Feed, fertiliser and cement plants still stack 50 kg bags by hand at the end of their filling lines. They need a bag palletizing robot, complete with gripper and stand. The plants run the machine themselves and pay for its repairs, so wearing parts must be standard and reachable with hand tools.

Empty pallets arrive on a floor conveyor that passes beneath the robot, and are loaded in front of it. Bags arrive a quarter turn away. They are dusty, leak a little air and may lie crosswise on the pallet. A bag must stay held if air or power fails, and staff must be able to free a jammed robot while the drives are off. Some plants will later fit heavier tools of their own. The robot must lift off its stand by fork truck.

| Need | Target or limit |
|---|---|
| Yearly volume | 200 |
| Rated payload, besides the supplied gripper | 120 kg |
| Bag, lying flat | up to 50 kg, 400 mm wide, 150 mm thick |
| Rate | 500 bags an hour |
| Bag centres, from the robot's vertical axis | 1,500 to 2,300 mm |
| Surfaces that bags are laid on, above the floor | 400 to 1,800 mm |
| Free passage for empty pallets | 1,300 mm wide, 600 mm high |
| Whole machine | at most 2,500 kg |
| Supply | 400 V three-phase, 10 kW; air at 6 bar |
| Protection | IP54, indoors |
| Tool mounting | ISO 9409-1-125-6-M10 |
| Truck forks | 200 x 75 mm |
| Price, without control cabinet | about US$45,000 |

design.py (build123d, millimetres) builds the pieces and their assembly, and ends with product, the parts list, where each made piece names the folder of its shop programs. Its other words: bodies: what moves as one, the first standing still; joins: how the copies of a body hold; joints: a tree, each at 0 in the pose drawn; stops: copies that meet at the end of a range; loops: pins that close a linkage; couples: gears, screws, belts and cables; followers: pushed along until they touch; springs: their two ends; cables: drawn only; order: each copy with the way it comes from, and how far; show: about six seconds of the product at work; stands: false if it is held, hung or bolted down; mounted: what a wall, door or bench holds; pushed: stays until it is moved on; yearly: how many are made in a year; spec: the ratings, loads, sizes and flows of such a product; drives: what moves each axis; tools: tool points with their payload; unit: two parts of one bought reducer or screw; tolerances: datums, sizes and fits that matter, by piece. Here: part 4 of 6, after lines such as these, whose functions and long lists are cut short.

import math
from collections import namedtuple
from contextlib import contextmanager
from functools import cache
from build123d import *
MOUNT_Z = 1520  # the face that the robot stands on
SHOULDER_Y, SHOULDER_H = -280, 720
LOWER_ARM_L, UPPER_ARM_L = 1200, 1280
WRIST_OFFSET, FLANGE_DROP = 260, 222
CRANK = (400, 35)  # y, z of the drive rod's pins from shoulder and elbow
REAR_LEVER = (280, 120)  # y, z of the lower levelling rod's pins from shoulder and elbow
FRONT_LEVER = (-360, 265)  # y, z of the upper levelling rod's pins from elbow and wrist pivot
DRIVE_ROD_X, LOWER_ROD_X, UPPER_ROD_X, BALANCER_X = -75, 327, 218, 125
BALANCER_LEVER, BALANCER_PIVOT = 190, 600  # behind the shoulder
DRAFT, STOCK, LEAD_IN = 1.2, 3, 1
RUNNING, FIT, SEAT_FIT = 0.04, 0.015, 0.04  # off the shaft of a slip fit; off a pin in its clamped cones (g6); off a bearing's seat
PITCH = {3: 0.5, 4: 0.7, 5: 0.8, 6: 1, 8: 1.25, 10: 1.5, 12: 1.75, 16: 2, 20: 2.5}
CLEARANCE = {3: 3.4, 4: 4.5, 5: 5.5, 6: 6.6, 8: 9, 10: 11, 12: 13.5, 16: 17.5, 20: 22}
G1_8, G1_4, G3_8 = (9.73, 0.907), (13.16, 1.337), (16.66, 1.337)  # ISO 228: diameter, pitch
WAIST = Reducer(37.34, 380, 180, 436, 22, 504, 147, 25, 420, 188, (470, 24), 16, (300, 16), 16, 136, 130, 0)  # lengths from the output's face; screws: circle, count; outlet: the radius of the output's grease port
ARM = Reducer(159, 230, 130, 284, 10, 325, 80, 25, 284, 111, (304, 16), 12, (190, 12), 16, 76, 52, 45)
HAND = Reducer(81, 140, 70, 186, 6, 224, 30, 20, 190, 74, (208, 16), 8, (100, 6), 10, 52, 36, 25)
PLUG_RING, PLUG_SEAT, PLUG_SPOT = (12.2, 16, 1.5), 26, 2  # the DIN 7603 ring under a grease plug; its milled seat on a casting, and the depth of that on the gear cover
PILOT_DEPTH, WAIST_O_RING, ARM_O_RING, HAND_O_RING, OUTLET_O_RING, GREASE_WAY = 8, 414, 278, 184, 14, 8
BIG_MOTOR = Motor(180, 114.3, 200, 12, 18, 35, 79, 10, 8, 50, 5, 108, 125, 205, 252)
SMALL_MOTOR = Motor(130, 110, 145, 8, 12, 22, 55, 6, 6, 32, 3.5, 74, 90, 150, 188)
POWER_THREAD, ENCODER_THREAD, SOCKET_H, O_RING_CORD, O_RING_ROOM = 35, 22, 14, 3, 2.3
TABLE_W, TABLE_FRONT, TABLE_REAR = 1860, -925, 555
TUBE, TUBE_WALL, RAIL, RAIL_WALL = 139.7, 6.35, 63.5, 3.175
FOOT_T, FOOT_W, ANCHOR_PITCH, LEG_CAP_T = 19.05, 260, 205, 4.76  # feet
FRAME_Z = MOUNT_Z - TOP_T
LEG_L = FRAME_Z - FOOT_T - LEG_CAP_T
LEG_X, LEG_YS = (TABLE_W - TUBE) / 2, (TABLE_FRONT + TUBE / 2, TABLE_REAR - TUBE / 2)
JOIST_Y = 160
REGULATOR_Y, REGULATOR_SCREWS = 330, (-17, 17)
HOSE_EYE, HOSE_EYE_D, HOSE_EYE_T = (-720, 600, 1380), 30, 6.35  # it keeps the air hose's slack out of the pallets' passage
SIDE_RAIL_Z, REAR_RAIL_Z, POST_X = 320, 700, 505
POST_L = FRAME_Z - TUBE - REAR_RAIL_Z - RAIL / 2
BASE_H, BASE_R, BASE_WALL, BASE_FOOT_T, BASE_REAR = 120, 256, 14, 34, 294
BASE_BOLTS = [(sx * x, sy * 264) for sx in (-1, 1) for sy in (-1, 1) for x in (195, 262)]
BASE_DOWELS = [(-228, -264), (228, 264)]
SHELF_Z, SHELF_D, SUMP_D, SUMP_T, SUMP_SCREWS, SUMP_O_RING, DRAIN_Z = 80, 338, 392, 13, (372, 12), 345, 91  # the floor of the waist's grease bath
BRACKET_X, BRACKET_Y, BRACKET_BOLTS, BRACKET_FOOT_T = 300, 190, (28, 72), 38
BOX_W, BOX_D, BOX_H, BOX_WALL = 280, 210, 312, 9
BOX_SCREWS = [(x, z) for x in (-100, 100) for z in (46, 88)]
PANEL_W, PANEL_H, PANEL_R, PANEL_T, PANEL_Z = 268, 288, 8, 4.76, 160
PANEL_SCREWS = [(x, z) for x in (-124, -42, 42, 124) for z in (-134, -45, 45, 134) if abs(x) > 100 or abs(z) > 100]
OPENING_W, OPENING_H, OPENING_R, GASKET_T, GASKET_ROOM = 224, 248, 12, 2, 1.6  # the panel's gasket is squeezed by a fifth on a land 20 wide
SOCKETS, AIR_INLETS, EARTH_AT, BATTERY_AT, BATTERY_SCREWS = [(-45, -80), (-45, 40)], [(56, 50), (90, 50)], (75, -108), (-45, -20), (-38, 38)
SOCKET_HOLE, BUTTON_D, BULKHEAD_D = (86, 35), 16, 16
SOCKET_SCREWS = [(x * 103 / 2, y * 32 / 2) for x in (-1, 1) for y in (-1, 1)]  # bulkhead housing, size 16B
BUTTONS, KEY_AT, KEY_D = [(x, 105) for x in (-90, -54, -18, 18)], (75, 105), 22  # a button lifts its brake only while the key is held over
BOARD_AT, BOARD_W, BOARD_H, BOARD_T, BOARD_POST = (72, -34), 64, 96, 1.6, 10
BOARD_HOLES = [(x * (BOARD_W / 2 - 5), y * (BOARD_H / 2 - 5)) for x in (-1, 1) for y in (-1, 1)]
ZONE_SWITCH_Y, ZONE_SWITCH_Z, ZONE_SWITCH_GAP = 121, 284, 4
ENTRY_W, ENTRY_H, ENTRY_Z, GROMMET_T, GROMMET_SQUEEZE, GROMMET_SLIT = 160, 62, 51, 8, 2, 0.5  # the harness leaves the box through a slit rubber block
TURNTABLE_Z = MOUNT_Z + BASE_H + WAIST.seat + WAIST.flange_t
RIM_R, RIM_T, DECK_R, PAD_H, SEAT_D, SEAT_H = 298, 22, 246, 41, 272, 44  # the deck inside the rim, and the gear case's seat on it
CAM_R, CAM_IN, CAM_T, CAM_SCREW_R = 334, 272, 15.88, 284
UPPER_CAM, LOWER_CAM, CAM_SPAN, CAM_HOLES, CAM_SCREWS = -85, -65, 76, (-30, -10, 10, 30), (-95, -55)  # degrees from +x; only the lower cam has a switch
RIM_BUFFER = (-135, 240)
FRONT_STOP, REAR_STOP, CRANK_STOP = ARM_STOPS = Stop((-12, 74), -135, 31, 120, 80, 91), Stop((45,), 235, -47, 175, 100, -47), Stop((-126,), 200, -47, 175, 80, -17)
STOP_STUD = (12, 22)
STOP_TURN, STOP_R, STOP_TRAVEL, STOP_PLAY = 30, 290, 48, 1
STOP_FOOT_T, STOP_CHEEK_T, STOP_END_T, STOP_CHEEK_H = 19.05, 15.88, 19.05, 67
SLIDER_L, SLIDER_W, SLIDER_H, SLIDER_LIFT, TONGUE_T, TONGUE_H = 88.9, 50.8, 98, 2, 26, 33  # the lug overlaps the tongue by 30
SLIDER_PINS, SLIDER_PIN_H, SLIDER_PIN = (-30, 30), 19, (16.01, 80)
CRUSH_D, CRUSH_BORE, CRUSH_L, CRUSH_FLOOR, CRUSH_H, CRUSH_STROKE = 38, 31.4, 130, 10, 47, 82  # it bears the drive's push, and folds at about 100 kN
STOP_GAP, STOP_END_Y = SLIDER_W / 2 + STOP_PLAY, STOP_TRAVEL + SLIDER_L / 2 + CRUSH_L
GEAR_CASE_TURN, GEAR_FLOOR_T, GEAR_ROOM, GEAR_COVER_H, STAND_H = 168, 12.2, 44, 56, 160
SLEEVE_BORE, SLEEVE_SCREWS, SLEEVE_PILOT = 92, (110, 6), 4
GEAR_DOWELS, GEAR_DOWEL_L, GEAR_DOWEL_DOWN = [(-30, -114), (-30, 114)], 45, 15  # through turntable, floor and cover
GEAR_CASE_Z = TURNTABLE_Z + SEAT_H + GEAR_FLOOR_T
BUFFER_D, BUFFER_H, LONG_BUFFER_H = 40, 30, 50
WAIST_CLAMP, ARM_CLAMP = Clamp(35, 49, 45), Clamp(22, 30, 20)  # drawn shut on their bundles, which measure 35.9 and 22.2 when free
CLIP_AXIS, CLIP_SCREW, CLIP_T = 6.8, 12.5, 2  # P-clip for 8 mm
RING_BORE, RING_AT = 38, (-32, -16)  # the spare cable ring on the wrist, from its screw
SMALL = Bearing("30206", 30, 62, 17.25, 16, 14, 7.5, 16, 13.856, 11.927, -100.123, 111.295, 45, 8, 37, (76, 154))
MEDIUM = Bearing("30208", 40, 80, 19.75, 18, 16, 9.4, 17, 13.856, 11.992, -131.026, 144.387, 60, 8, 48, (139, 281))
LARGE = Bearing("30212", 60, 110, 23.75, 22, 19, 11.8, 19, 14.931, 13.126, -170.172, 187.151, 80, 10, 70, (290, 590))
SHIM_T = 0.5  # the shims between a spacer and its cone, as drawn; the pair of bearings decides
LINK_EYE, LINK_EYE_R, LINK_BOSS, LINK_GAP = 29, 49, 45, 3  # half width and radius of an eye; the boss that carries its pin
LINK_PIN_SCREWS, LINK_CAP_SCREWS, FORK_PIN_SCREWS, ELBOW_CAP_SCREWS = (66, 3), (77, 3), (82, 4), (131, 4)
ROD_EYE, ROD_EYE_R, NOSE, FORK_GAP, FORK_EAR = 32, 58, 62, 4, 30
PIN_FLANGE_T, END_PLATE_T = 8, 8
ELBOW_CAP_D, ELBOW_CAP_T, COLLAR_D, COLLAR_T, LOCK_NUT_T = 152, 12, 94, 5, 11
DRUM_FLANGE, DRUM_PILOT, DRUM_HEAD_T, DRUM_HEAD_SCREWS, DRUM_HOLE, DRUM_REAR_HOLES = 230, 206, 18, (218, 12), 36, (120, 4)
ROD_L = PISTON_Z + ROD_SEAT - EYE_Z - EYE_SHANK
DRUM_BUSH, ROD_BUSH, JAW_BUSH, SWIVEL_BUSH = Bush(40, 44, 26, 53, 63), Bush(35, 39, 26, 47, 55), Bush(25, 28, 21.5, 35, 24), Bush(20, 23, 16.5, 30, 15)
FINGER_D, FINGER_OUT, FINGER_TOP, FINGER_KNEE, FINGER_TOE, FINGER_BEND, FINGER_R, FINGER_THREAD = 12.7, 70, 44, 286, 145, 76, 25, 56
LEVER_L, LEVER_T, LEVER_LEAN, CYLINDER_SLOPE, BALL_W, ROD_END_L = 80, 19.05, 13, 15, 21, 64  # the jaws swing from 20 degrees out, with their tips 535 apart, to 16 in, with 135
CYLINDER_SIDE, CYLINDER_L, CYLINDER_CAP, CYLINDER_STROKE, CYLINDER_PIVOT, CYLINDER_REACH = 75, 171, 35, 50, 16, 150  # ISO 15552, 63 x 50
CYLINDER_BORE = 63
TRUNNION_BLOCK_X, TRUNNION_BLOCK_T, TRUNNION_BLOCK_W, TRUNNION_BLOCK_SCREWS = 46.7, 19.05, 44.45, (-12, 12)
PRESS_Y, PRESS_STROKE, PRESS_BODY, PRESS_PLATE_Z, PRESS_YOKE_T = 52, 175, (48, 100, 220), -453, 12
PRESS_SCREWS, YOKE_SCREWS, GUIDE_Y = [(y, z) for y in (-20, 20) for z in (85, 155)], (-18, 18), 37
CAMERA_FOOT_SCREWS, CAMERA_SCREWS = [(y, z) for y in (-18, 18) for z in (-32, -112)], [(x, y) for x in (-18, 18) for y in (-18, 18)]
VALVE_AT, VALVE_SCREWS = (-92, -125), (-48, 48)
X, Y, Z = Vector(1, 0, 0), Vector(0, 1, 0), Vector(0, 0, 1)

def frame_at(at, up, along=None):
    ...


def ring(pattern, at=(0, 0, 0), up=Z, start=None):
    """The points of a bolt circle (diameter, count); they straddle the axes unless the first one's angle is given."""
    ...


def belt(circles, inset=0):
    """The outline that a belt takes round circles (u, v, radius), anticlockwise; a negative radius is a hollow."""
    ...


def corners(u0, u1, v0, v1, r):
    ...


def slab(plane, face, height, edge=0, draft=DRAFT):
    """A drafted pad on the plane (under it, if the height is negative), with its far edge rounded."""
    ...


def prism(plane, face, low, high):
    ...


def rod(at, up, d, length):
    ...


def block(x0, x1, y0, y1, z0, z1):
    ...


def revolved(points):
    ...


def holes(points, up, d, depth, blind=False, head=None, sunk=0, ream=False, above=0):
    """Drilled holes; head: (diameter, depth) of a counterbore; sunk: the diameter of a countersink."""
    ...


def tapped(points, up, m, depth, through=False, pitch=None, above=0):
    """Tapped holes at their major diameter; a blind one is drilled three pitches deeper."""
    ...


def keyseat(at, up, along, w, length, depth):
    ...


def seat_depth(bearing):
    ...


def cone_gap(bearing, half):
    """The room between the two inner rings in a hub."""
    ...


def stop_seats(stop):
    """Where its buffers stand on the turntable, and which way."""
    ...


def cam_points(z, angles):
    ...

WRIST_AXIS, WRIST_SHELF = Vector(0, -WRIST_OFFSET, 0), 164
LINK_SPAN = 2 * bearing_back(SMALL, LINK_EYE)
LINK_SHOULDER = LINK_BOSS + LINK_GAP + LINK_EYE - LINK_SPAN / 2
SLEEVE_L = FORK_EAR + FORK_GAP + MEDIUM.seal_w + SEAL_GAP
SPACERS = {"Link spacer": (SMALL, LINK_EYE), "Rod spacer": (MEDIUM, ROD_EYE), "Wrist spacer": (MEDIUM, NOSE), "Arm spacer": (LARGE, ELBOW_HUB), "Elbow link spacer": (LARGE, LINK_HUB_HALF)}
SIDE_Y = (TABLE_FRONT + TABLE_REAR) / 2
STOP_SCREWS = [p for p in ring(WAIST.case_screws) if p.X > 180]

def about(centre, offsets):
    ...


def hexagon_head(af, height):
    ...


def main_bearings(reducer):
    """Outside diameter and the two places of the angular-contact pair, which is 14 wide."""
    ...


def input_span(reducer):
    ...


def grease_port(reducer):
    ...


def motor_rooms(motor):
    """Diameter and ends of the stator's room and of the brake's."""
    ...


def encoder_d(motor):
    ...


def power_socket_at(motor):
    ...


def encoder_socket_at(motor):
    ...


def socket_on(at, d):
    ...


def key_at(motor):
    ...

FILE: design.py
def make_motor_rotor(motor):
    (_, z0, z1), journal, tail = motor_rooms(motor)[0], motor.shaft + 5, -motor.frame_l - 14
    with BuildPart() as rotor:
        add(revolved([(0, tail), (journal, tail, 1), (journal, z0 + 0.2), (journal + 8, z0 + 0.2), (journal + 8, z0 + 16), (motor.rotor, z0 + 16), (motor.rotor, z1 - 16), (journal + 8, z1 - 16),
                      (journal + 8, z1 - 0.2), (journal, z1 - 0.2), (journal, 6), (motor.shaft, 6), (motor.shaft, motor.shaft_l, LEAD_IN), (0, motor.shaft_l)]))
        keyseat((motor.shaft / 2, 0, key_at(motor)), X, Z, motor.key_w - 0.02, motor.key_l, motor.key_depth)
        tapped([Z * motor.shaft_l], Z, motor.screw, 28)
    return rotor.part


def make_motor_brake(motor):
    d, z0, z1 = motor_rooms(motor)[1]
    with BuildPart() as brake:
        add(revolved([(motor.shaft + 6, z0), (d, z0), (d, z1 - 10), (d - 14, z1 - 10), (d - 14, z1 - 5), (d, z1 - 5), (d, z1), (motor.shaft + 6, z1)]))
    return brake.part


def make_motor_encoder(motor):
    d = encoder_d(motor)
    with BuildPart() as encoder:
        add(revolved([(0, -motor.length), (d, -motor.length, 4), (d, -motor.frame_l), (0, -motor.frame_l)]))
        socket_on(encoder_socket_at(motor), ENCODER_THREAD)
        add(rod(Z * -motor.frame_l, -Z, motor.shaft + 6, 15), mode=Mode.SUBTRACT)
    return encoder.part


def plug_outlet(d):
    return Vector(1.25 * d, 0, SOCKET_H + 0.75 * d)


def make_elbow_plug(d):
    """Its coupling ring screws down to z = 0, and its lead leaves along +x."""
    outlet = plug_outlet(d)
    with BuildPart() as plug:
        add(revolved([(d, 0), (d + 6, 0, 0.6), (d + 6, SOCKET_H + 3, 0.6), (0.8 * d, SOCKET_H + 3), (0.8 * d, outlet.Z + 0.42 * d, 0.15 * d), (0, outlet.Z + 0.42 * d), (0, SOCKET_H), (d, SOCKET_H)]))
        add([rod(Z * outlet.Z, X, 0.66 * d, outlet.X), rod(outlet - X * 0.4 * d, X, 0.8 * d, 0.36 * d)])
    return plug.part


# ================================================================ electric and air fittings
def make_heavy_socket():
    with BuildPart() as housing:
        with BuildSketch():
            RectangleRounded(114, 45, 4)
            with Locations(SOCKET_SCREWS):
                Circle(CLEARANCE[4] / 2, mode=Mode.SUBTRACT)
        extrude(amount=5)
        add(prism(Plane.XY, belt(corners(-47, 47, -21, 21, 5)), 5, 29))
        add(prism(Plane.XY, belt(corners(-40, 40, -16.5, 16.5, 2)), -20, 0))  # the insert
        add(prism(Plane.XY, belt(corners(-42, 42, -17, 17, 3)), 14, 30), mode=Mode.SUBTRACT)
        add([rod((x, -24, 20), Y, 7, 48) for x in (-44.5, 44.5)])  # locking pins
    return housing.part


def make_push_button():
    with BuildPart() as button:
        add(revolved([(0, -26), (14, -26), (14, -15), (BUTTON_D, -15), (BUTTON_D, 0), (18, 0), (18, 2, 0.8), (12.2, 2), (12.2, 1), (12, 1), (12, 2.3, 0.2), (0, 2.3)]))
        with Locations([(x, 0, -29.5) for x in (-4, 4)]):
            Box(0.5, 2.8, 7)
    return button.part


def make_key_switch():
    with BuildPart() as switch:
        add(revolved([(0, -45), (20, -45), (20, -18), (KEY_D, -18), (KEY_D, 0), (30, 0), (30, 9, 1.5), (0, 9)]))
        add(block(-1, 1, -4.5, 4.5, 0, 9), mode=Mode.SUBTRACT)
    return switch.part


def make_gripper_socket():
    """Its collar stands on z = 0."""
    with BuildPart() as housing:
        add(revolved([(0, -18), (BUTTON_D, -18, 0.6), (BUTTON_D, 0), (28, 0), (28, 3), (ENCODER_THREAD, 3), (ENCODER_THREAD, 3 + SOCKET_H), (16, 3 + SOCKET_H), (16, 5), (0, 5)]))
    return housing.part


def make_harness_clamp(clamp):
    """Its foot is z = 0, and the harness runs along x. Its halves are hinged at -y, and screwed together at +y."""
    r = clamp.bore / 2 + 4
    with BuildPart() as ring_and_foot:
        add([rod((0, 0, 0), Z, 16, clamp.stand), rod((-10, 0, clamp.stand), X, 2 * r, 20), rod((-10, -r - 1, clamp.stand), X, 7, 20)])
        add([block(-6, 6, 0, r + 8, clamp.stand - 5, clamp.stand + 5), rod((0, r + 4, clamp.stand), Z, 7, 9)])
        add([rod((-10, 0, clamp.stand), X, clamp.bore, 20), rod((0, 0, 0), Z, 6, 13)], mode=Mode.SUBTRACT)
    return ring_and_foot.part


def make_p_clip():
    """It lies on z = 0, with its screw toward +x; the lead runs along y."""
    with BuildPart() as clip:
        add([rod((0, -6, CLIP_AXIS), Y, 2 * CLIP_AXIS, 12), block(0, CLIP_SCREW + 6, -6, 6, 0, CLIP_T)])
        add([rod((0, -6, CLIP_AXIS), Y, 8, 12), rod(X * CLIP_SCREW, Z, 5.3, CLIP_T)], mode=Mode.SUBTRACT)
    return clip.part


def make_cable_ring():
    """Its tab lies on z = 0, about its screw."""
    with BuildPart() as guide:
        extrude(belt([(0, 0, 7), (*RING_AT, 7)]), CLIP_T)
        add(rod((*RING_AT, 0), Z, RING_BORE + 8, 12))
        add([rod((*RING_AT, 0), Z, RING_BORE, 12), rod((0, 0, 0), Z, CLEARANCE[6], CLIP_T)], mode=Mode.SUBTRACT)
    return guide.part


JAW_SWITCH_Z, JAW_SWITCH_L, SWITCH_FOOT = -106, 28, (1.8, 6.4)  # the switch's own set screw holds it along the slot, and is left out


def make_jaw_switch():
    """It reports the jaw shut, and lies in the cylinder's T-slot, whose floor is x = 0."""
    with BuildPart() as switch:
        for section in ((5, 5.2), SWITCH_FOOT):
            Box(*section, JAW_SWITCH_L, align=(Align.MIN, Align.CENTER, Align.MIN))
    return switch.part


def make_panel_nut(d=BUTTON_D):
    with BuildPart() as nut:
        add(hexagon_head(d + 4, 4))
        Cylinder(d / 2, 20, mode=Mode.SUBTRACT)
    return nut.part


def make_bulkhead(tube):
    """tube: what its head takes; its other end takes 8 mm."""
    with BuildPart() as union:
        add([hexagon_head(tube + 11, 6), revolved([(0, -24), (12, -24), (12, -21), (BULKHEAD_D, -21), (BULKHEAD_D, 0), (tube + 6, 6), (tube + 6, 14), (0, 14)])])
        add([rod(Z * -24, Z, 8.2, 38), rod((0, 0, 0), Z, tube + 0.2, 14)], mode=Mode.SUBTRACT)
    return union.part


def make_push_in_fitting(d, tube, body, height):
    with BuildPart() as fitting:
        add([hexagon_head(tube + 8, 6), revolved([(0, -8), (d, -8, 0.8), (d, 0), (body, 6), (body, height - 3), (tube + 4, height - 3), (tube + 4, height), (0, height)])])
        add([rod(Z * -8, Z, d - 5, 12), rod(Z * 3, Z, tube + 0.2, height)], mode=Mode.SUBTRACT)
    return fitting.part


FLOW_OUTLET = Vector(23, 0, 15)


def make_flow_control(d):
    """With a swivelling elbow for 8 mm tube along +x."""
    with BuildPart() as valve:
        add([hexagon_head(max(16, round(d + 2)), 6), revolved([(0, -7), (d, -7, 0.8), (d, 0), (15, 6), (15, 24), (5, 24), (5, 28), (11, 28), (11, 33), (0, 33)]), rod(Z * FLOW_OUTLET.Z, X, 14, FLOW_OUTLET.X)])
        add([rod(Z * -7, Z, 5, 22), rod(Z * FLOW_OUTLET.Z, X, 8.2, FLOW_OUTLET.X)], mode=Mode.SUBTRACT)
    return valve.part


CHECK_PILOT, CHECK_BRANCH = Vector(0, 16, 19), Vector(16, 14, 15)


def make_check_valve():
    """It lets air out of the cylinder only while the other line, which a 4 mm tube brings to its pilot port, is under pressure."""
    with BuildPart() as valve:
        add(make_flow_control(G3_8[0]))
        for port in (CHECK_PILOT, CHECK_BRANCH):
            add(rod(port, -Y, 9, port.Y - 5))
            add(rod(port, -Y, 4.1, 8), mode=Mode.SUBTRACT)
    return valve.part


PRESSURE_SWITCH_Y, PRESSURE_SWITCH_L = 27, 34


def make_pressure_switch():
    with BuildPart() as switch:
        add([hexagon_head(14, 6), revolved([(0, -7), (G1_8[0], -7, 0.8), (G1_8[0], 0), (13, 6), (16, 6), (16, 26, 1), (8, 26), (8, PRESSURE_SWITCH_L), (0, PRESSURE_SWITCH_L)])])
    return switch.part


def make_spacer():
    with BuildPart() as spacer:
        add([hexagon_head(5.5, BOARD_POST), rod((0, 0, 0), -Z, 3, 4.5)])
        add(rod(Z * BOARD_POST, -Z, 3, 7), mode=Mode.SUBTRACT)
    return spacer.part


def make_battery():
    with BuildPart() as pack:
        with BuildSketch():
            RectangleRounded(88, 34, 3)
            with Locations([(u, 0) for u in BATTERY_SCREWS]):
                Circle(CLEARANCE[4] / 2, mode=Mode.SUBTRACT)
        extrude(amount=4)
        add(slab(Plane.XY.offset(4), belt(corners(-30, 30, -17, 17, 3)), 18, 2, 0))
    return pack.part


SENSOR_L = 95


def make_sensor():
    with BuildPart() as switch:
        add(revolved([(0, -SENSOR_L), (12, -SENSOR_L), (12, 5 - SENSOR_L), (18, 5 - SENSOR_L, 0.6), (18, 0, 0.6), (0, 0)]))
    return switch.part


REGULATOR_PORT = Vector(0, 27, 28)


def make_regulator():
    """Its bracket lies on z = 0, and its bowl hangs toward -y."""
    with BuildPart() as unit:
        add([block(-25, 25, 0, 100, 0, 3), prism(Plane.XY, belt(corners(-26, 26, 4, 50, 5)), 3, 54), rod((0, 27, 54), Z, 40, 16)])
        add(frame_at((0, 4, 28), -Y) * revolved([(0, 0), (44, 0), (44, 84, 10), (10, 84), (10, 98), (0, 98)]))
        add(frame_at((0, 50, 28), Y) * revolved([(0, 0), (30, 0), (30, 30, 3), (0, 30)]))
        add([rod((19, 50, 46), Y, 10, 6), block(16, 22, 56, 68, 38, 54)])  # the shut-off valve's handle
        holes([(u, 90, 3) for u in REGULATOR_SCREWS], Z, CLEARANCE[5], 3)
        for side in (X, -X):
            add(rod(REGULATOR_PORT + side * 26, -side, G1_4[0], 16), mode=Mode.SUBTRACT)
    return unit.part


VALVE_YS, IO_YS, IO_FACE, IO_Z = (-33, -11, 11, 33), (-45, -27, -9, 9, 27, 45), 68, 40


def make_valve_island():
    """Four 5/3 valves on a manifold that lies on z = 0; the outlets face -x, the supply, its gauge port and the six M12 sockets +x."""
    with BuildPart() as island:
        add(prism(Plane.XY, belt(corners(-36, 36, -56, 56, 3)), 0, 24))
        add([prism(Plane.XY, belt(corners(-48, 40, y - 9.5, y + 9.5, 2)), 24, 52) for y in VALVE_YS])
        add([prism(Plane.XY, belt(corners(38, 60, -55, 55, 2)), 28, 52), *[rod((60, y, IO_Z), X, 12, IO_FACE - 60) for y in IO_YS]])
        holes([(0, v, 24) for v in VALVE_SCREWS], Z, CLEARANCE[6], 24)
        add([rod((-36, y + v, 12), X, 8.2, 16) for y in VALVE_YS for v in (-5, 5)] + [rod((36, 0, 12), -X, 12, 16), rod((36, PRESSURE_SWITCH_Y, 12), -X, G1_8[0], 10)], mode=Mode.SUBTRACT)
    return island.part


CAMERA_H = 62


def make_camera():
    """It hangs under z = 0 and looks down."""
    with BuildPart() as camera:
        add(prism(Plane.XY, belt(corners(-32, 32, -31, 31, 4)), -CAMERA_H, 0))
        add(revolved([(0, -CAMERA_H), (44, -CAMERA_H), (44, -CAMERA_H - 4, 1), (36, -CAMERA_H - 4), (34, -CAMERA_H - 1), (0, -CAMERA_H - 1)]))
        add(rod((32, 0, -20), X, 14, 14))
        tapped([(u, v, 0) for u, v in CAMERA_SCREWS], Z, 4, 8)
    return camera.part


# ================================================================ air cylinders
CYLINDER_PORTS = [CYLINDER_PIVOT - CYLINDER_CAP / 2, CYLINDER_PIVOT - CYLINDER_L + CYLINDER_CAP / 2]
SWIVEL_FACE = TRUNNION_BLOCK_X - 1.7
ROD_SHOULDER, JAM_NUT_T = CYLINDER_REACH - ROD_END_L - 8, 8


def make_jaw_cylinder():
    """About its trunnions, which lie along x; the rod points to +z, and the ports to +y."""
    h, rear = CYLINDER_SIDE / 2, CYLINDER_PIVOT - CYLINDER_L
    with BuildPart() as body:
        add([prism(Plane.XY, belt(corners(-h, h, -h, h, 6.5)), z, z + CYLINDER_CAP) for z in (rear, CYLINDER_PIVOT - CYLINDER_CAP)])
        with BuildSketch(Plane.XY.offset(rear + CYLINDER_CAP)):
            RectangleRounded(CYLINDER_SIDE - 3, CYLINDER_SIDE - 3, 8)
            with PolarLocations(h - 1.5, 4):
                Rectangle(6, 5.2, mode=Mode.SUBTRACT)  # sensor slots
            with PolarLocations(h - 4.5, 4):
                Rectangle(*SWITCH_FOOT, align=(Align.MIN, Align.CENTER), mode=Mode.SUBTRACT)
        extrude(amount=CYLINDER_L - 2 * CYLINDER_CAP)
        add([rod(Z * CYLINDER_PIVOT, Z, 45, 27), rod(Z * rear, -Z, 45, 4), rod(X * -SWIVEL_FACE, X, 30, 2 * SWIVEL_FACE)])
        add(frame_at((0, 0, 0), X) * revolved([(0, -65), (SWIVEL_BUSH.bore - RUNNING, -65, 0.6), (SWIVEL_BUSH.bore - RUNNING, 65, 0.6), (0, 65)]))
        add([rod(Z * (rear + CYLINDER_CAP), Z, CYLINDER_BORE, CYLINDER_L - 2 * CYLINDER_CAP), rod(Z * -CYLINDER_CAP, Z, 20.1, 100)], mode=Mode.SUBTRACT)
        add([rod((0, h, z), -Y, G3_8[0], 10) for z in CYLINDER_PORTS], mode=Mode.SUBTRACT)
    return body.part


def make_jaw_cylinder_rod():
    """At half its stroke."""
    back = CYLINDER_PIVOT - CYLINDER_L + CYLINDER_CAP + CYLINDER_STROKE / 2
    front = back + CYLINDER_L - 2 * CYLINDER_CAP - CYLINDER_STROKE
    with BuildPart() as piston:
        add(revolved([(0, back), (CYLINDER_BORE - 0.1, back), (CYLINDER_BORE - 0.1, front), (20, front), (20, ROD_SHOULDER), (16, ROD_SHOULDER), (16, ROD_SHOULDER + 32, 1), (0, ROD_SHOULDER + 32)]))
    return piston.part


def make_rod_end():
    with BuildPart() as body:
        Cylinder(19, 15, rotation=(0, 90, 0))
        add([rod(Z * -ROD_END_L, Z, 22, ROD_END_L - 17), Pos(0, 0, -ROD_END_L) * hexagon_head(22, 8)])
        add(rod(Z * -ROD_END_L, Z, 16, 28), mode=Mode.SUBTRACT)
        Sphere(14.32, mode=Mode.SUBTRACT)
    return body.part


def make_rod_end_ball():
    with BuildPart() as ball:
        Sphere(14.29)
        Box(BALL_W, 30, 30, mode=Mode.INTERSECT)
        Cylinder(8, 30, rotation=(0, 90, 0), mode=Mode.SUBTRACT)
    return ball.part


PRESS_PORT_X, PRESS_PORTS, PRESS_PISTON = -14, (71, 190), 20


def make_press_cylinder():
    """Its lower end is z = 0, and its ports face +y."""
    t, w, h = PRESS_BODY
    with BuildPart() as body:
        add(prism(Plane.XY, belt(corners(-t / 2, t / 2, -w / 2, w / 2, 3)), 0, h))
        add([block(x - 3, x + 3, y - 2.6, y + 2.6, 0, h) for x in (-t / 2, t / 2) for y in (-36, -8, 8, 36)], mode=Mode.SUBTRACT)  # sensor slots
        add([rod((0, y, 0), Z, 16.08, h) for y in (-GUIDE_Y, GUIDE_Y)] + [rod((0, 0, 0), Z, 12.1, 20), rod(Z * 14, Z, 25, PRESS_STROKE + PRESS_PISTON)], mode=Mode.SUBTRACT)
        holes([(t / 2, y, z) for y, z in PRESS_SCREWS], X, CLEARANCE[8], t)
        add([rod((PRESS_PORT_X, w / 2, z), -Y, G1_8[0], 7.5) for z in PRESS_PORTS], mode=Mode.SUBTRACT)
    return body.part


def make_press_yoke():
    """Right out."""
    t, w, h = PRESS_BODY
    top = -PRESS_STROKE - 1
    with BuildPart() as yoke:
        add(prism(Plane.XY, belt(corners(2 - t / 2, t / 2 - 2, 2 - w / 2, w / 2 - 2, 4)), top - PRESS_YOKE_T, top))
        add([rod((0, y, top), Z, 16, h) for y in (-GUIDE_Y, GUIDE_Y)] + [rod(Z * top, Z, 12, 15 - top), rod(Z * 14, Z, 24.9, PRESS_PISTON)])
        tapped([(0, y, top - PRESS_YOKE_T) for y in YOKE_SCREWS], -Z, 8, PRESS_YOKE_T, through=True)
    return yoke.part


# ================================================================ pieces
ORANGE, YELLOW, PALE, BLACK = "#f03c14 paint", "#f5a80c paint", "#c3cad9 paint", "black paint"
IRON, STEEL, ALLOY, ALUMINIUM, STAINLESS = "ductile iron", "mild steel S235", "alloy steel 42CrMo4", "aluminium 6061-T6", "stainless steel 304"
PIECES = {}


def made(material, finish, *names):
    for name in names:
        PIECES[name] = {"folder": name.lower().replace(" ", "_"), "material": material, "finish": finish}


def bought(name, what, material, finish, grams, *threads):
    PIECES[name] = {"bought": what, "material": material, "finish": finish, "grams": grams, **({"threads": list(threads)} if threads else {})}


def thread(male, d, start, way, length, pitch=None):
    return {"male": male, "d": d, "pitch": pitch or PITCH[d], "from": listed(start), "to": listed(Vector(start) + way * length)}


def listed(vector):
    return [round(c, 3) + 0 for c in Vector(vector)]


made(IRON, ORANGE, "Base", "Turntable", "Gear cover", "Lower arm", "Crank", "Upper arm", "Tail", "Drive rod", "Lower rod", "Upper rod", "Elbow link", "Balancer drum", "Balancer eye")
made("aluminium A356", ORANGE, "Wrist", "Connector box")
made(IRON, YELLOW, "Fork bracket")
made(ALLOY, ORANGE, "Link pin", "Rod pin", "Wrist pin", "Pin sleeve", "Trunnion pin")
made(ALLOY, "ground steel", "Elbow shaft", "Elbow sleeve", "Crank journal", "Idler pin", *SPACERS)
made(ALLOY, "chrome", "Jaw shaft")
made(ALLOY, "blackened steel", "Tool flange", "Stop slider")
made(ALLOY, "bright steel", "Centre gear", "Idler gear", "Pinion")
made(STEEL, ORANGE, "Motor flange", "Link cap", "Elbow cap", "Drum head", "Gear floor")
made("structural steel S355", ORANGE, "Stop foot", "Stop cheek", "Stop end")
made(STEEL, "blackened steel", "End plate", "Piston", "Rod guide")
made("steel C45", "blackened steel", "Cable tube")
made("acetal (POM)", "white plastic", "Spring sleeve")
made("PETG", "grey plastic", "Lead tray")
made(STEEL, PALE, "Leg", "Foot", "Leg cap", "Cross beam", "Side beam", "Side rail", "Rear rail", "Rail post", "Top plate", "Hose eye")
made(STEEL, BLACK, "Zone cam", "Jaw channel", "Inlet bracket", "Jaw lever", "Sump cover", "Harness bracket", "Plug plate")
made(STEEL, "grey paint", "Connector panel")
made("hardened shaft steel", "chrome", "Piston rod")
made("spring steel", "blackened steel", "Outer spring", "Inner spring")
made(ALUMINIUM, "anodised aluminium", "Head plate", "Side plate", "Swivel block", "Post", "Crush buffer")
made(ALUMINIUM, "black anodised aluminium", "Jaw block", "Carrier plate", "Middle plate")
made("aluminium 6063-T6", "anodised aluminium", "Gripper beam")
made("aluminium 5052-H32", "anodised aluminium", "Press tray", "Camera foot", "Camera deck", "Camera web")
made(STAINLESS, "stainless steel", "Jaw arm", "Finger bar", "Finger")
made("rubber NR", "black rubber", "Press pad", "Cable grommet")
made("rubber EPDM", "black rubber", "Panel gasket")
made("FR4", "green", "Brake board")
PIECES["Finger"]["threads"] = [thread(True, 12, (0, 0, 0), -Z, FINGER_THREAD)]
PIECES["Connector box"]["threads"] = [thread(False, 18, (0, ZONE_SWITCH_Y, ZONE_SWITCH_Z), Y, 11, 1)]
PIECES["Piston rod"]["threads"] = [thread(False, 20, end * ROD_L / 2, -end, 56) for end in (Z, -Z)]

for size, model, rating, brake, grams in (("Big", BIG_MOTOR, "5.5 kW 400 V, 35 N m, 3000 rpm at most", 60, (7500, 7400, 8000, 3400, 900)), ("Small", SMALL_MOTOR, "2 kW 400 V, 9.5 N m, 4000 rpm at most", 14, (3400, 1900, 2600, 900, 400))):
    what = f"AC servo motor {model.side} mm, {rating}, with 24 V spring-applied brake of {brake} N m and multiturn absolute encoder"
    bought(f"{size} motor frame", what, "aluminium", BLACK, grams[0], thread(True, POWER_THREAD, power_socket_at(model), X, SOCKET_H, 1.5))
    bought(f"{size} motor stator", what, "electrical steel and copper", "copper", grams[1])
    bought(f"{size} motor rotor", what, "steel", "ground steel", grams[2], thread(False, model.screw, Z * model.shaft_l, -Z, 28))
    bought(f"{size} motor brake", what, "steel", "zinc steel", grams[3])
    bought(f"{size} motor encoder", what, "aluminium", "black plastic", grams[4], thread(True, ENCODER_THREAD, encoder_socket_at(model), X, SOCKET_H, 1.5))
    bought(f"{size} key", f"parallel key DIN6885 A {model.key_w} x {model.key_h} x {model.key_l}, steel C45", "steel C45", "bright steel", round(0.0075 * model.key_w * model.key_h * model.key_l))
for size, model, what, grams in (("Waist", WAIST, "hollow cycloidal reducer 37.34:1, 4900 N m", (48000, 84000, 12000, 1500)), ("Arm", ARM, "cycloidal reducer 159:1, 4400 N m", (19000, 32000, 850, 900)),
                                 ("Hand", HAND, "cycloidal reducer 81:1, 780 N m", (6000, 7000, 400, 400))):
    bought(f"{size} reducer case", what, "steel", ORANGE, grams[0])
    bought(f"{size} reducer output", what, "steel", BLACK if size == "Hand" else ORANGE, grams[1], *[thread(False, 12, grease_port(model), Z, 13, 1.5)] * bool(model.outlet))
    bought(f"{size} reducer input", what, "steel", "ground steel", grams[2], *[thread(False, 8, p, Z, 20) for p in ring(SLEEVE_SCREWS, Z * input_span(WAIST)[0]) if size == "Waist"])
    bought(f"{size} reducer bearing", what, "bearing steel 100Cr6", "ground steel", grams[3])
for bearing in (SMALL, MEDIUM, LARGE):
    for part, grams in zip(("cup", "cone"), bearing.grams):
        bought(f"Bearing {bearing.name} {part}", f"taper roller bearing {bearing.name}, {bearing.bore} x {bearing.od} x {bearing.t}", "bearing steel 100Cr6", "ground steel", grams)
    bought(f"Shaft seal {bearing.seal}", f"rotary shaft seal {bearing.seal} x {bearing.od} x {bearing.seal_w}, type A, nbr", "rubber", "black rubber", round(bearing.od ** 2 / 150))
    bought(f"Shims {bearing.bore}", f"set of steel shim rings {bearing.bore + 0.2:.1f} x {bearing.spacer}: two of 0.02, one of 0.05, one of 0.1, two of 0.2 and two of 0.5", "spring steel", "bright steel", round(0.0062 * SHIM_T * (bearing.spacer ** 2 - bearing.bore ** 2), 1))
bought("Tube seal", "rotary shaft seal 85 x 110 x 12, type A, nbr", "rubber", "black rubber", 80)
bought("Needle bearing", "drawn-cup needle bearing with a closed end, 30 x 37 x 16 (BK3016)", "bearing steel 100Cr6", "bright steel", 38)
bought("Drain plug", "taper screw plug DIN906 M12x1.5, steel, hexagon socket 6", STEEL, "zinc steel", 6.9, thread(True, 12, (0, 0, 0), -Z, 10, 1.5))
bought("Rod wiper", "rotary shaft seal 35 x 52 x 7, type A, nbr", "rubber", "black rubber", 18)
bought("Drum plug", f"ribbed sealing plug for a bore of {DRUM_HOLE} mm, epdm", "rubber", "black rubber", 7)
for part, grams in (("outer", 850), ("inner", 550)):
    bought(f"Bearing 6216 {part}", "ball bearing 6216-2RS, 80 x 140 x 26", "bearing steel 100Cr6", "ground steel", grams)
    PIECES[f"Bearing 6205 {part}"] = {"bought": "BEARING 6205"}
for bush in (DRUM_BUSH, ROD_BUSH, JAW_BUSH, SWIVEL_BUSH):
    bought(f"Bush {bush.bore}", f"flanged composite bush {bush.bore} x {bush.od} x {bush.length}, flange {bush.flange}", "mild steel strip with sintered bronze and PTFE lining", "tin-plated steel", bush.grams)
for name, what in (("Big O-ring", "ORING 115x3"), ("Small O-ring", "ORING 110x3"), ("Arm O-ring", f"ORING {ARM_O_RING}x3"), ("Hand O-ring", f"ORING {HAND_O_RING}x3"),
                   ("Outlet O-ring", f"ORING {OUTLET_O_RING}x3"), ("Waist O-ring", f"ORING {WAIST_O_RING}x3"), ("Sump O-ring", f"ORING {SUMP_O_RING}x3"), ("Long dowel 10", f"ISO2338 10x{GEAR_DOWEL_L}"),
                   ("Stud with thread lock", "ROD M20x70"), ("Dowel 12", "ISO2338 12x32"), ("Dowel 10", "ISO2338 10x24"), *[(f"Nut M{m}", f"ISO4032 M{m}") for m in (6, 8, 20)],
                   ("Nut M12 with thread lock", "ISO4032 M12"), ("Jam nut", "ISO4035 M16x1.5"), *[(f"Washer M{m}", f"ISO7089 M{m}") for m in (6, 8, 16, 20)]):
    PIECES[name] = {"bought": what}
bought("Dowel 16", "hardened dowel pin ISO 8734 16 x 40", "hardened steel", "ground steel", 62)
bought("Long dowel 16", "hardened dowel pin ISO 8734 16 x 80", "hardened steel", "ground steel", 125)
bought("Cross pin", "slotted spring pin ISO 8752 8 x 50, heavy duty", "spring steel", "blackened steel", 12)
bought("Lock nut", "self-locking bearing nut KM12, M60 x 2", "steel", "bright steel", 160, thread(False, LARGE.bore, (0, 0, 0), Z, LOCK_NUT_T, 2))
bought("Grease plug", "screw plug DIN908 M12x1.5, steel, hexagon socket 6", STEEL, "zinc steel", 13.4, thread(True, 12, Z * -2.25, -Z, 9.75, 1.5))
bought("Sealing ring", "flat sealing ring DIN 7603 12 x 16 x 1.5, aluminium, for M12", "aluminium", "aluminium", 0.34)
bought("Slot nut", "sliding block M8 for profile groove 8, steel", "mild steel", "zinc steel", 12.6, thread(False, 8, Z * 1.2, -Z, 7.6))
for name, height, finish, grams in (("Buffer", BUFFER_H, "#efe3bd plastic", 45), ("Long buffer", LONG_BUFFER_H, "#efe3bd plastic", 65)):
    bought(name, f"polyurethane stop buffer {BUFFER_D} x {height} with M10 stud", "polyurethane on steel", finish, grams, thread(True, 10, (0, 0, 0), -Z, 16))
for size, grams in ((FRONT_STOP.size, 620), (REAR_STOP.size, 1200)):
    bought(f"Stop buffer {size}", f"polyurethane stop buffer {size} x {size}, 90 Shore A, with M12 stud", "polyurethane on steel", "black rubber", grams, thread(True, STOP_STUD[0], (0, 0, 0), -Z, STOP_STUD[1]))
bought("Power plug", "angled motor plug M35, 3 poles 40 A, earth and brake, keyed", "aluminium", BLACK, 150, thread(False, POWER_THREAD, (0, 0, 0), Z, SOCKET_H, 1.5))
bought("Encoder plug", "angled encoder plug M22, 10 poles, keyed", "aluminium", BLACK, 50, thread(False, ENCODER_THREAD, (0, 0, 0), Z, SOCKET_H, 1.5))
bought("Power socket", "heavy-duty connector 16B, bulkhead housing, 12 poles 40 A 500 V, 8 poles 10 A and earth", "aluminium", "grey paint", 260)
bought("Signal socket", "heavy-duty connector 16B, bulkhead housing, 72 poles 10 A and earth", "aluminium", "grey paint", 240)
bought("Brake button", "sealed push button 16 mm, momentary, 24 V 3 A", STAINLESS, "stainless steel", 16, thread(True, BUTTON_D, (0, 0, 0), -Z, 15, 1))
bought("Key switch", "panel key switch 22 mm, 2 positions, spring return, 1 NO, 24 V 6 A", "zinc", "chrome", 60, thread(True, KEY_D, (0, 0, 0), -Z, 18, 1.5))
bought("Key switch nut", "thin panel nut M22x1.5", "brass", "nickel", 7, thread(False, KEY_D, (0, 0, 0), Z, 4, 1.5))
bought("Gripper socket", "panel socket M22, 19 poles 24 V 4 A, keyed, with M16x1 fixing thread", "brass", "nickel", 35, thread(True, BUTTON_D, (0, 0, 0), -Z, 18, 1), thread(True, ENCODER_THREAD, Z * 3, Z, SOCKET_H, 1.5))
bought("Gripper plug", "angled plug M22, 19 poles 24 V 4 A, keyed", "aluminium", "nickel", 50, thread(False, ENCODER_THREAD, (0, 0, 0), Z, SOCKET_H, 1.5))
bought("P-clip", "rubber-lined steel cable clip for 8 mm, 12 wide, with an M5 hole", "steel", "zinc steel", 6)
bought("Cable ring", f"cable guide ring {RING_BORE} mm with a tab for M6", "PA6-GF30", "black plastic", 9)
bought("Tray sleeve", "spacer sleeve for M6, 8 x 6.2 x 65", "steel", "zinc steel", 10)
for clamp in (WAIST_CLAMP, ARM_CLAMP):
    bought(f"Harness clamp {clamp.bore}", f"hinged harness clamp, screwed shut on {clamp.bore - 2} to {clamp.bore + 2} mm, rubber-lined, with M6 thread in its foot", "PA6-GF30", "black plastic", clamp.grams, thread(False, 6, (0, 0, 0), Z, 13))
bought("Panel nut", "thin panel nut M16x1", "brass", "nickel", 4, thread(False, BUTTON_D, (0, 0, 0), Z, 4, 1))
bought("Switch nut", "thin panel nut M18x1", "brass", "nickel", 5, thread(False, 18, (0, 0, 0), Z, 4, 1))
bought("Zone switch", "inductive proximity switch M18x1, 8 mm, 24 V, PNP", "brass", "nickel", 90, thread(True, 18, (0, 0, 0), -Z, SENSOR_L - 5, 1))
bought("Sack sensor", "diffuse photoelectric sensor M18x1, 0 to 100 mm, 24 V, PNP", "brass", "nickel", 80, thread(True, 18, (0, 0, 0), -Z, SENSOR_L - 5, 1))
bought("Air bulkhead", "push-in bulkhead union M16x1, 8 mm tube, 10 bar", "brass", "nickel", 30, thread(True, BULKHEAD_D, (0, 0, 0), -Z, 21, 1))
bought("Hose bulkhead", "push-in bulkhead reducer M16x1, 12 mm to 8 mm tube, 10 bar", "brass", "nickel", 38, thread(True, BULKHEAD_D, (0, 0, 0), -Z, 21, 1))
bought("Hose fitting", "straight push-in fitting G1/4 for 12 mm hose, 10 bar", "brass", "nickel", 40, thread(True, G1_4[0], (0, 0, 0), -Z, 8, G1_4[1]))
bought("Air fitting", "push-in pneumatic fitting M12x1.5, 8 mm tube, straight, 10 bar", "brass", "nickel", 20, thread(True, 12, (0, 0, 0), -Z, 8, 1.5))
bought("Jaw check valve", "pilot-operated check valve G3/8 with flow control and manual release, 8 mm tube, 4 mm branch and pilot ports, 10 bar", "brass", "nickel", 70, thread(True, G3_8[0], (0, 0, 0), -Z, 7, G3_8[1]))
bought("Press flow control", "one-way flow control elbow G1/8, 8 mm tube, 10 bar", "brass", "nickel", 25, thread(True, G1_8[0], (0, 0, 0), -Z, 7, G1_8[1]))
bought("Pressure switch", "air pressure switch G1/8, 1 to 10 bar, 24 V, PNP", "brass", "nickel", 30, thread(True, G1_8[0], (0, 0, 0), -Z, 7, G1_8[1]))
bought("Board spacer", "hexagon spacer M3 x 10, male and female", "brass", "nickel", 2, thread(True, 3, (0, 0, 0), -Z, 4.5), thread(False, 3, Z * BOARD_POST, -Z, 7))
bought("Encoder battery", "encoder backup battery 3.6 V 5.4 Ah, primary, with fuse and blocking diode, in its holder", "ABS", "black plastic", 70)
bought("Filter regulator", "air filter regulator with lockable shut-off and exhaust valve, gauge and bracket, 0.5 to 10 bar", "aluminium", "grey paint", 450, *[thread(False, G1_4[0], REGULATOR_PORT + side * 26, -side, 16, G1_4[1]) for side in (X, -X)])
bought("Valve island", "valve manifold, four 5/3 solenoid valves 24 V DC 1.5 W, two exhaust-centre and two closed-centre, with manual overrides, silencers and M12 input block", "aluminium", "aluminium", 850,
       thread(False, 12, (36, 0, 12), -X, 16, 1.5), thread(False, G1_8[0], (36, PRESSURE_SWITCH_Y, 12), -X, 10, G1_8[1]))
bought("Camera", "smart camera 24 V 6 W with lens, IP65", "aluminium", "anodised aluminium", 380, *[thread(False, 4, (u, v, 0), -Z, 8) for u, v in CAMERA_SCREWS])
JAW_CYLINDER, PRESS_CYLINDER, ROD_END = "ISO 15552 air cylinder 63 x 50 with front trunnions and a 24 V magnetic switch, cushioned, 1870 N at 6 bar", "guided air cylinder 25 x 175, 295 N at 6 bar", "female rod end M16x1.5, bore 16, 28.5 kN"
bought("Jaw cylinder", JAW_CYLINDER, "aluminium", "anodised aluminium", 1900, *[thread(False, G3_8[0], (0, CYLINDER_SIDE / 2, z), -Y, 10, G3_8[1]) for z in CYLINDER_PORTS])
bought("Jaw cylinder rod", JAW_CYLINDER, "chromed steel C45", "chrome", 560, thread(True, 16, Z * ROD_SHOULDER, Z, 32, 1.5))
bought("Jaw switch", JAW_CYLINDER, "PA6", "black plastic", 2)
bought("Rod end", ROD_END, "steel", "zinc steel", 157, thread(False, 16, Z * -ROD_END_L, Z, 28, 1.5))
bought("Rod end ball", ROD_END, "bearing steel", "chrome", 53)
bought("Press cylinder", PRESS_CYLINDER, "aluminium", "anodised aluminium", 1900, *[thread(False, G1_8[0], (PRESS_PORT_X, PRESS_BODY[1] / 2, z), -Y, 7.5, G1_8[1]) for z in PRESS_PORTS])
bought("Press yoke", PRESS_CYLINDER, "steel", "chrome", 1100, *[thread(False, 8, (0, y, -PRESS_STROKE - 1), -Z, PRESS_YOKE_T) for y in YOKE_SCREWS])

# ================================================================ how the pieces go together
PLACES, BODIES, JOINS, ORDER, FRAMES = {}, {"frame": []}, [], [[]], [Location()]
SCREW_STANDARDS = {"Cap screw": "ISO4762", "Countersunk screw": "ISO10642", "Flat screw": "ISO10642", "Button screw": "ISO7380", "Bolt": "ISO4017", "Painted screw": "ISO4762", "Nylon patch screw": "ISO4762"}


def place(at=(0, 0, 0), up=Z, along=None):
    return frame_at(at, up, along).location


@contextmanager
def within(location):
    """Places and ways are given in this frame."""
    FRAMES.append(FRAMES[-1] * location)
    yield
    FRAMES.pop()


def point(at):
    return (FRAMES[-1] * Pos(Vector(at))).position


def way_of(way):
    return point(way) - point((0, 0, 0))


def copy_of(name, body, location):
    PLACES.setdefault(name, []).append(FRAMES[-1] * location)
    BODIES.setdefault(body, []).append(f"{name}-{len(PLACES[name])}")
    return BODIES[body][-1]


def step(copies, way, travel):
    """way: where the copies come from, or a list of straight moves from their place outward."""
    moves = {"path": [listed(way_of(move)) for move in way]} if isinstance(way, list) else {"from": listed(way_of(way)), "travel": round(travel)} if way else {}
    ORDER[-1].append({"put": copies, **moves})


def put(name, body, locations, way=None, travel=0, **joins):
    """One step of assembly; press=copy, weld=[copies] and the like join what is put."""
    copies = [copy_of(name, body, location) for location in (locations if isinstance(locations, list) else [locations])]
    step(copies, way, travel)
    for kind, others in joins.items():
        JOINS.extend([copy, other, kind] for copy in copies for other in (others if isinstance(others, list) else [others]))
    return copies if isinstance(locations, list) else copies[0]


def put_unit(parts, way=None, travel=0):
    copies = [copy_of(*part) for part in parts]
    step(copies, way, travel)
    return copies


@contextmanager
def group(name, way, travel):
    """What is put inside is built aside, and then goes in as one."""
    ORDER.append([])
    yield
    steps = ORDER.pop()
    ORDER[0].append({"group": name, "steps": steps})
    step([f"@{name}"], way, travel)


def screws(m, length, body, points, up, kind="Cap screw", then=None, locked=False):
    name = f"{kind} M{m}x{length}" + " with thread lock" * locked
    PIECES[name] = {"bought": f"{SCREW_STANDARDS[kind]} M{m}x{length}", **({"finish": ORANGE} if kind in ("Painted screw", "Countersunk screw") else {})}
    return put(name, body, [place(p, up) for p in points], [up * (length + 2), then] if then else up, length + 2)


def sunk_screws(m, length, body, points, up):
    return screws(m, length, body, points, up, "Countersunk screw", locked=True)


SHOULDER = Vector(0, SHOULDER_Y, MOUNT_Z + SHOULDER_H)
ELBOW = SHOULDER + Z * LOWER_ARM_L
WRIST = ELBOW - Y * UPPER_ARM_L
FLANGE = WRIST + WRIST_AXIS - Z * FLANGE_DROP
CRANK_PIN, TAIL_PIN = (axis + (DRIVE_ROD_X, *CRANK) for axis in (SHOULDER, ELBOW))
LUG_PIN, REAR_PIN = (axis + (LOWER_ROD_X, *REAR_LEVER) for axis in (SHOULDER, ELBOW))
FRONT_PIN, HORN_PIN = (axis + (UPPER_ROD_X, *FRONT_LEVER) for axis in (ELBOW, WRIST))
EYE_PIN, DRUM_PIN = (SHOULDER + (BALANCER_X, y, 0) for y in (BALANCER_LEVER, BALANCER_PIVOT))
GEAR_CASE = Pos(0, 0, GEAR_CASE_Z) * Rot(0, 0, GEAR_CASE_TURN)
PANEL = place((0, BASE_REAR + BOX_D + GASKET_ROOM, MOUNT_Z + PANEL_Z), Y, -X)
STOP = Pos(0, 0, TURNTABLE_Z - WAIST.seat) * Rot(0, 0, STOP_TURN)
OUTLETS = {}  # where each lead leaves its plug, and which way


def reducer_parts(size, model, location, case, output, driven, turn=0):
    return [(f"{size} reducer case", case, location), (f"{size} reducer output", output, location), (f"{size} reducer input", driven, location * Rot(0, 0, turn)),
            *[(f"{size} reducer bearing", case, location * Pos(0, 0, z)) for z in main_bearings(model)[1]]]


def fit_motor(axis, size, model, body, screw_l, turn=0, leads=(Z, Z), more=None):
    """In the motor's frame; turn: of its sockets about the shaft; leads: the ways in which its power and encoder leads leave."""
    rotor, case = f"{axis} rotor", Rot(0, 0, turn)
    put(f"{size} O-ring", body, Pos(0, 0, O_RING_ROOM / 2), -Z, 10)
    with group(f"{axis} motor", -Z, STAND_H if more else model.shaft_l + 5):
        shaft = put_unit([(f"{size} motor {part}", body, case) for part in ("frame", "stator", "brake", "encoder")] + [(f"{size} motor rotor", rotor, Location())])[-1]
        put(f"{size} key", rotor, place((model.shaft / 2 - model.key_depth, 0, key_at(model)), X, Z), X, 12, press=shaft)
        if more:
            more(rotor)
    screws(model.screw, screw_l, body, ring((model.circle, 4), Z * -model.flange_t), -Z)
    with within(case):
        for name, at, d, lead in zip(("Power", "Encoder"), (power_socket_at(model), encoder_socket_at(model)), (POWER_THREAD, ENCODER_THREAD), leads):
            put(f"{name} plug", body, place(at, X, lead), X, SOCKET_H + 2)
            OUTLETS[axis, name] = (point(at + X * plug_outlet(d).Z + lead * plug_outlet(d).X), way_of(lead))


def fit_bearings(hub_copy, body, pin_body, centre, half, bearing, sealed=(X, -X)):
    spacer = next(name for name, pair in SPACERS.items() if pair == (bearing, half))
    for side in (X, -X):
        if side == -X:
            end = Vector(centre) - X * cone_gap(bearing, half) / 2
            put(spacer, pin_body, place(end + X * SHIM_T, X), side, 2 * half)
            put(f"Shims {bearing.bore}", pin_body, place(end, X), side, 2 * half)
        back = place(Vector(centre) + side * (half - seat_depth(bearing)), side)
        cup, _ = put_unit([(f"Bearing {bearing.name} cup", body, back), (f"Bearing {bearing.name} cone", pin_body, back)], side, seat_depth(bearing) + 5)
        JOINS.append([cup, hub_copy, "press"])
        if side in sealed:
            put(f"Shaft seal {bearing.seal}", body, place(Vector(centre) + side * half, -side), side, 14, press=hub_copy)


def nearest_cone(bearing, at):
    name = f"Bearing {bearing.name} cone"
    gaps = [(location.position - point(at)).length for location in PLACES[name]]
    return f"{name}-{gaps.index(min(gaps)) + 1}"


def fit_link_pin(body, eye, side):
    """eye: the middle of the rod's eye, which lies toward side from its boss."""
    far = eye - side * (LINK_EYE + LINK_GAP + LINK_BOSS)
    put("Link pin", body, place(far, side), -side, LINK_SHOULDER + LINK_SPAN + 2, press=nearest_cone(SMALL, far))
    sunk_screws(6, 20, body, ring(LINK_PIN_SCREWS, far - side * PIN_FLANGE_T, side, 90), -side)
    put("End plate", body, place(eye + side * LINK_SPAN / 2, side), side, 14)
    sunk_screws(10, 25, body, [eye + side * (LINK_SPAN / 2 + END_PLATE_T)], side)


def fit_link_cap(body, eye, side):
    put("Link cap", body, place(Vector(eye) + side * LINK_EYE, -side), side, 8)
    sunk_screws(6, 16, body, ring(LINK_CAP_SCREWS, Vector(eye) + side * (LINK_EYE + PIN_FLANGE_T), side, 90), side)


def fit_fork_pin(name, body, centre, half):
    outer = half + FORK_GAP + FORK_EAR
    put(name, body, place(centre - X * outer, X), -X, 2 * outer, press=nearest_cone(MEDIUM, centre - X * outer))
    sunk_screws(6, 20, body, ring(FORK_PIN_SCREWS, centre - X * (outer + PIN_FLANGE_T), X), -X)
    put("Pin sleeve", body, place(centre + X * (outer - SLEEVE_L), X), X, SLEEVE_L + 2)
    sunk_screws(10, 35, body, [centre + X * outer], X)


def fit_arm_clamp(body, at, way, wall, along, path):
    put(f"Harness clamp {ARM_CLAMP.bore}", body, place(at, -way, along - way * along.dot(way)), path)
    sunk_screws(6, 20 if wall < 10 else 25, body, [at + way * wall], way)


def fit_p_clip(body, location):
    with within(location):
        put("P-clip", body, Location(), Z, 20)
        screws(5, 10, body, [(CLIP_SCREW, 0, CLIP_T)], Z)


def fit_grease_plugs(body, seats, up, travel=15):
    put("Sealing ring", body, [place(at, up) for at in seats], up, travel)
    put("Grease plug", body, [place(Vector(at) + up * PLUG_RING[2], up) for at in seats], up, travel)


def fit_elbow_cap(body, x, side):
    put("Elbow cap", body, place(ELBOW + X * x, -side), side, 12)
    sunk_screws(8, 25, body, ring(ELBOW_CAP_SCREWS, ELBOW + X * (x + side.X * ELBOW_CAP_T), X), side)


# The 10 and 12 dowels (m6), spring pins and wrapped bushes are drawn at the size of their holes; their press is in their own oversize
def build_table():
    beam_z, (front, rear) = FRAME_Z - TUBE / 2, LEG_YS
    corners_of = [(x, y) for x in (-LEG_X, LEG_X) for y in LEG_YS]
    feet = put("Foot", "frame", [Pos(x, y, 0) for x, y in corners_of])
    legs = [put("Leg", "frame", Pos(x, y, FOOT_T + LEG_L / 2), Z, 20, weld=foot) for (x, y), foot in zip(corners_of, feet)]
    for (x, y), leg in zip(corners_of, legs):
        put("Leg cap", "frame", Pos(x, y, FOOT_T + LEG_L), Z, 20, weld=leg)
    for x, pair in ((-LEG_X, legs[:2]), (LEG_X, legs[2:])):
        put("Side rail", "frame", place((x, SIDE_Y, SIDE_RAIL_Z), Y), X * math.copysign(1, x), TUBE, weld=pair)
    rail = put("Rear rail", "frame", place((0, rear, REAR_RAIL_Z), X), Y, TUBE, weld=legs[1::2])
    posts = put("Rail post", "frame", [Pos(x, rear, REAR_RAIL_Z + RAIL / 2 + POST_L / 2) for x in (-POST_X, POST_X)], Z, 20, weld=rail)
    sides = [put("Side beam", "frame", place((x, SIDE_Y, beam_z), Y), Z, TUBE + 5, weld=pair) for x, pair in ((-LEG_X, legs[:2]), (LEG_X, legs[2:]))]
    beams = [put("Cross beam", "frame", place((0, y, beam_z), X), Z, TUBE + 5, weld=ends) for y, ends in ((front, legs[::2]), (rear, legs[1::2] + posts), (-JOIST_Y, sides), (JOIST_Y, sides))]
    top = put("Top plate", "frame", Pos(0, 0, FRAME_Z), Z, 20, weld=beams[1:])
    put("Hose eye", "frame", Pos(HOSE_EYE[0], TABLE_REAR, HOSE_EYE[2] - HOSE_EYE_T / 2), Y, 80, weld=beams[1])
    put("Dowel 12", "frame", [Pos(x, y, MOUNT_Z - 16) for x, y in BASE_DOWELS], Z, 20, press=top)
    with within(place((-TABLE_W / 2, REGULATOR_Y, beam_z - 90), -X)):
        put("Filter regulator", "frame", Location(), Z, 20)
        screws(5, 10, "frame", [(u, 90, 3) for u in REGULATOR_SCREWS], Z)
        for side in (X, -X):
            put("Hose fitting", "frame", place(REGULATOR_PORT + side * 26, side), side, 10)
        OUTLETS["regulator"] = (point(REGULATOR_PORT - X * 52), way_of(-X))


def fit_waist_stop():
    with within(STOP):
        with group("waist stop", Z, 150):
            foot = put("Stop foot", "frame", Location())
            with within(Pos(STOP_R, 0, STOP_FOOT_T)):
                cheeks = put("Stop cheek", "frame", [place(X * x, X) for x in (-STOP_GAP - STOP_CHEEK_T, STOP_GAP)], Z, 20, weld=foot)
                put("Stop end", "frame", [place(side * STOP_END_Y, side, Z.cross(side)) for side in (Y, -Y)], Z, 80, weld=cheeks)
                for side in (Y, -Y):
                    put("Crush buffer", "frame", place(side * STOP_END_Y + Z * CRUSH_H, -side), Z, 50)
                    sunk_screws(6, 30, "frame", [side * (STOP_END_Y + STOP_END_T) + Z * CRUSH_H], side)
                slider = put("Stop slider", "stop slider", place(Z * (SLIDER_LIFT + SLIDER_H / 2), Z, Y), Z, 80)
                put("Long dowel 16", "stop slider", [place((-SLIDER_PIN[1] / 2, y, SLIDER_PIN_H), X) for y in SLIDER_PINS], X, 90, press=slider)
        screws(WAIST.case_m, 65, "frame", [p + Z * STOP_FOOT_T for p in STOP_SCREWS], Z, "Painted screw")
        screws(WAIST.case_m, 45, "frame", [p for p in ring(WAIST.case_screws) if p not in STOP_SCREWS], Z, "Painted screw")


def build_base():
    foot_z = MOUNT_Z + BASE_FOOT_T
    with group("waist", Z, 30):
        put("Base", "frame", Pos(0, 0, MOUNT_Z))
        put("Waist O-ring", "frame", Pos(0, 0, TURNTABLE_Z - WAIST.length - O_RING_ROOM / 2), Z, 25)
        put_unit(reducer_parts("Waist", WAIST, place(Z * TURNTABLE_Z, -Z), "frame", "turntable", "centre gear", -GEAR_CASE_TURN), Z, 30)
        fit_waist_stop()
        with group("turntable", Z, 80), within(Pos(0, 0, TURNTABLE_Z)):
            put("Turntable", "turntable", Location())
            for turn, z, way in ((UPPER_CAM, RIM_T, Z), (LOWER_CAM, -CAM_T, -Z)):
                put("Zone cam", "turntable", Pos(0, 0, z) * Rot(0, 0, turn), way, 20)
            screws(8, 65, "turntable", cam_points(-CAM_T, CAM_SCREWS), -Z)
            put("Nut M8", "turntable", [Pos(p) for p in cam_points(RIM_T + CAM_T, CAM_SCREWS)], Z, 14)
            put("Buffer", "turntable", Pos(*RIM_BUFFER, RIM_T), Z, 20)
            for stop in ARM_STOPS:
                seats, up = stop_seats(stop)
                put(f"Stop buffer {stop.size}", "turntable", [place(at, up) for at in seats], up, STOP_STUD[1] + 2)
        screws(WAIST.output_m, 160, "turntable", ring(WAIST.output_screws, Z * (TURNTABLE_Z - WAIST.grip)), -Z)
        with within(Pos(0, 0, MOUNT_Z)):  # the gear case, the reducer and the room under it are one grease bath: filled at the gear cover, drained at the base
            put("Sump O-ring", "frame", Pos(0, 0, SHELF_Z + O_RING_ROOM / 2), -Z, 100)
            put("Sump cover", "frame", Pos(0, 0, SHELF_Z - SUMP_T), -Z, 100)
            screws(8, 25, "frame", ring(SUMP_SCREWS, Z * (SHELF_Z - SUMP_T)), -Z, locked=True)
            put("Drain plug", "frame", place((BASE_R, 0, DRAIN_Z), X), X, 14)
    for side in (Y, -Y):
        seats = [Vector(x, y, foot_z) for x, y in BASE_BOLTS if y * side.Y > 0]
        put("Washer M20", "frame", [Pos(p) for p in seats], [Z * 10, side * 400])
        screws(20, 80, "frame", [p + Z * 3 for p in seats], Z, "Bolt", side * 400)
    put("Washer M20", "frame", [place((x, y, FRAME_Z), -Z) for x, y in BASE_BOLTS], -Z, 30)
    put("Nut M20", "frame", [place((x, y, FRAME_Z - 3), -Z) for x, y in BASE_BOLTS], -Z, 30)
    for side in (X, -X):
        put("Fork bracket", "frame", [place(side * BRACKET_X + (0, y, foot_z), Z, side) for y in (-BRACKET_Y, BRACKET_Y)], Z, 20)
        screws(16, 70, "frame", [side * (BRACKET_X + x) + (0, y, foot_z + BRACKET_FOOT_T) for y in (-BRACKET_Y, BRACKET_Y) for x in BRACKET_BOLTS], Z)

def build_connector_box():
    with within(Pos(0, BASE_REAR, MOUNT_Z)):
        with group("connector box", Y, 60):
            box = put("Connector box", "frame", Location())
            put("Cable grommet", "frame", place((0, GROMMET_T + 2, ENTRY_Z), -Y), -Y, 20, press=box)
            put("Zone switch", "frame", place((0, CAM_R + ZONE_SWITCH_GAP - BASE_REAR, ZONE_SWITCH_Z), -Y), -Y, SENSOR_L)
            put("Switch nut", "frame", place((0, ZONE_SWITCH_Y, ZONE_SWITCH_Z), -Y), -Y, SENSOR_L)
        screws(10, 30, "frame", [(x, 14, z) for x, z in BOX_SCREWS], Y)
    outside, inside = (lambda points, h=0: [(u, v, PANEL_T + h) for u, v in points]), (lambda points, h=0: [(u, v, -h) for u, v in points])
    with within(PANEL):
        put("Panel gasket", "frame", Pos(0, 0, -GASKET_ROOM), Z, 10)
        with group("connector panel", Z, 50):
            put("Connector panel", "frame", Location())
            for name, at in zip(("Power socket", "Signal socket"), SOCKETS):
                put(name, "frame", Pos(*at, PANEL_T), Z, 25)
                screws(4, 10, "frame", outside(about(at, SOCKET_SCREWS), 5), Z, locked=True)
            put("Brake button", "frame", [Pos(p) for p in outside(BUTTONS)], Z, 40)
            put("Key switch", "frame", Pos(*KEY_AT, PANEL_T), Z, 55)
            put("Key switch nut", "frame", place((*KEY_AT, 0), -Z), -Z, 50)
            put("Air bulkhead", "frame", [Pos(p) for p in outside(AIR_INLETS)], Z, 30)
            put("Panel nut", "frame", [place(p, -Z) for p in inside(BUTTONS + AIR_INLETS)], -Z, 35)
            put("Washer M6", "frame", Pos(*EARTH_AT, PANEL_T), Z, 10)
            screws(6, 16, "frame", outside([EARTH_AT], 1.6), Z)  # the earth stud, on bare metal
            put("Washer M6", "frame", place((*EARTH_AT, 0), -Z), -Z, 15)
            put("Nut M6", "frame", place((*EARTH_AT, -1.6), -Z), -Z, 15)
            put("Encoder battery", "frame", place((*BATTERY_AT, 0), -Z), -Z, 30)
            screws(4, 8, "frame", inside(about(BATTERY_AT, [(u, 0) for u in BATTERY_SCREWS]), 4), -Z)
            put("Board spacer", "frame", [place(p, -Z) for p in inside(about(BOARD_AT, BOARD_HOLES))], -Z, 10)
            put("Brake board", "frame", place((*BOARD_AT, -BOARD_POST), -Z), -Z, 30)
            screws(3, 6, "frame", inside(about(BOARD_AT, BOARD_HOLES), BOARD_POST + BOARD_T), -Z)
        screws(6, 20, "frame", outside(PANEL_SCREWS), Z, locked=True)  # the thread lock seals the threads that go through
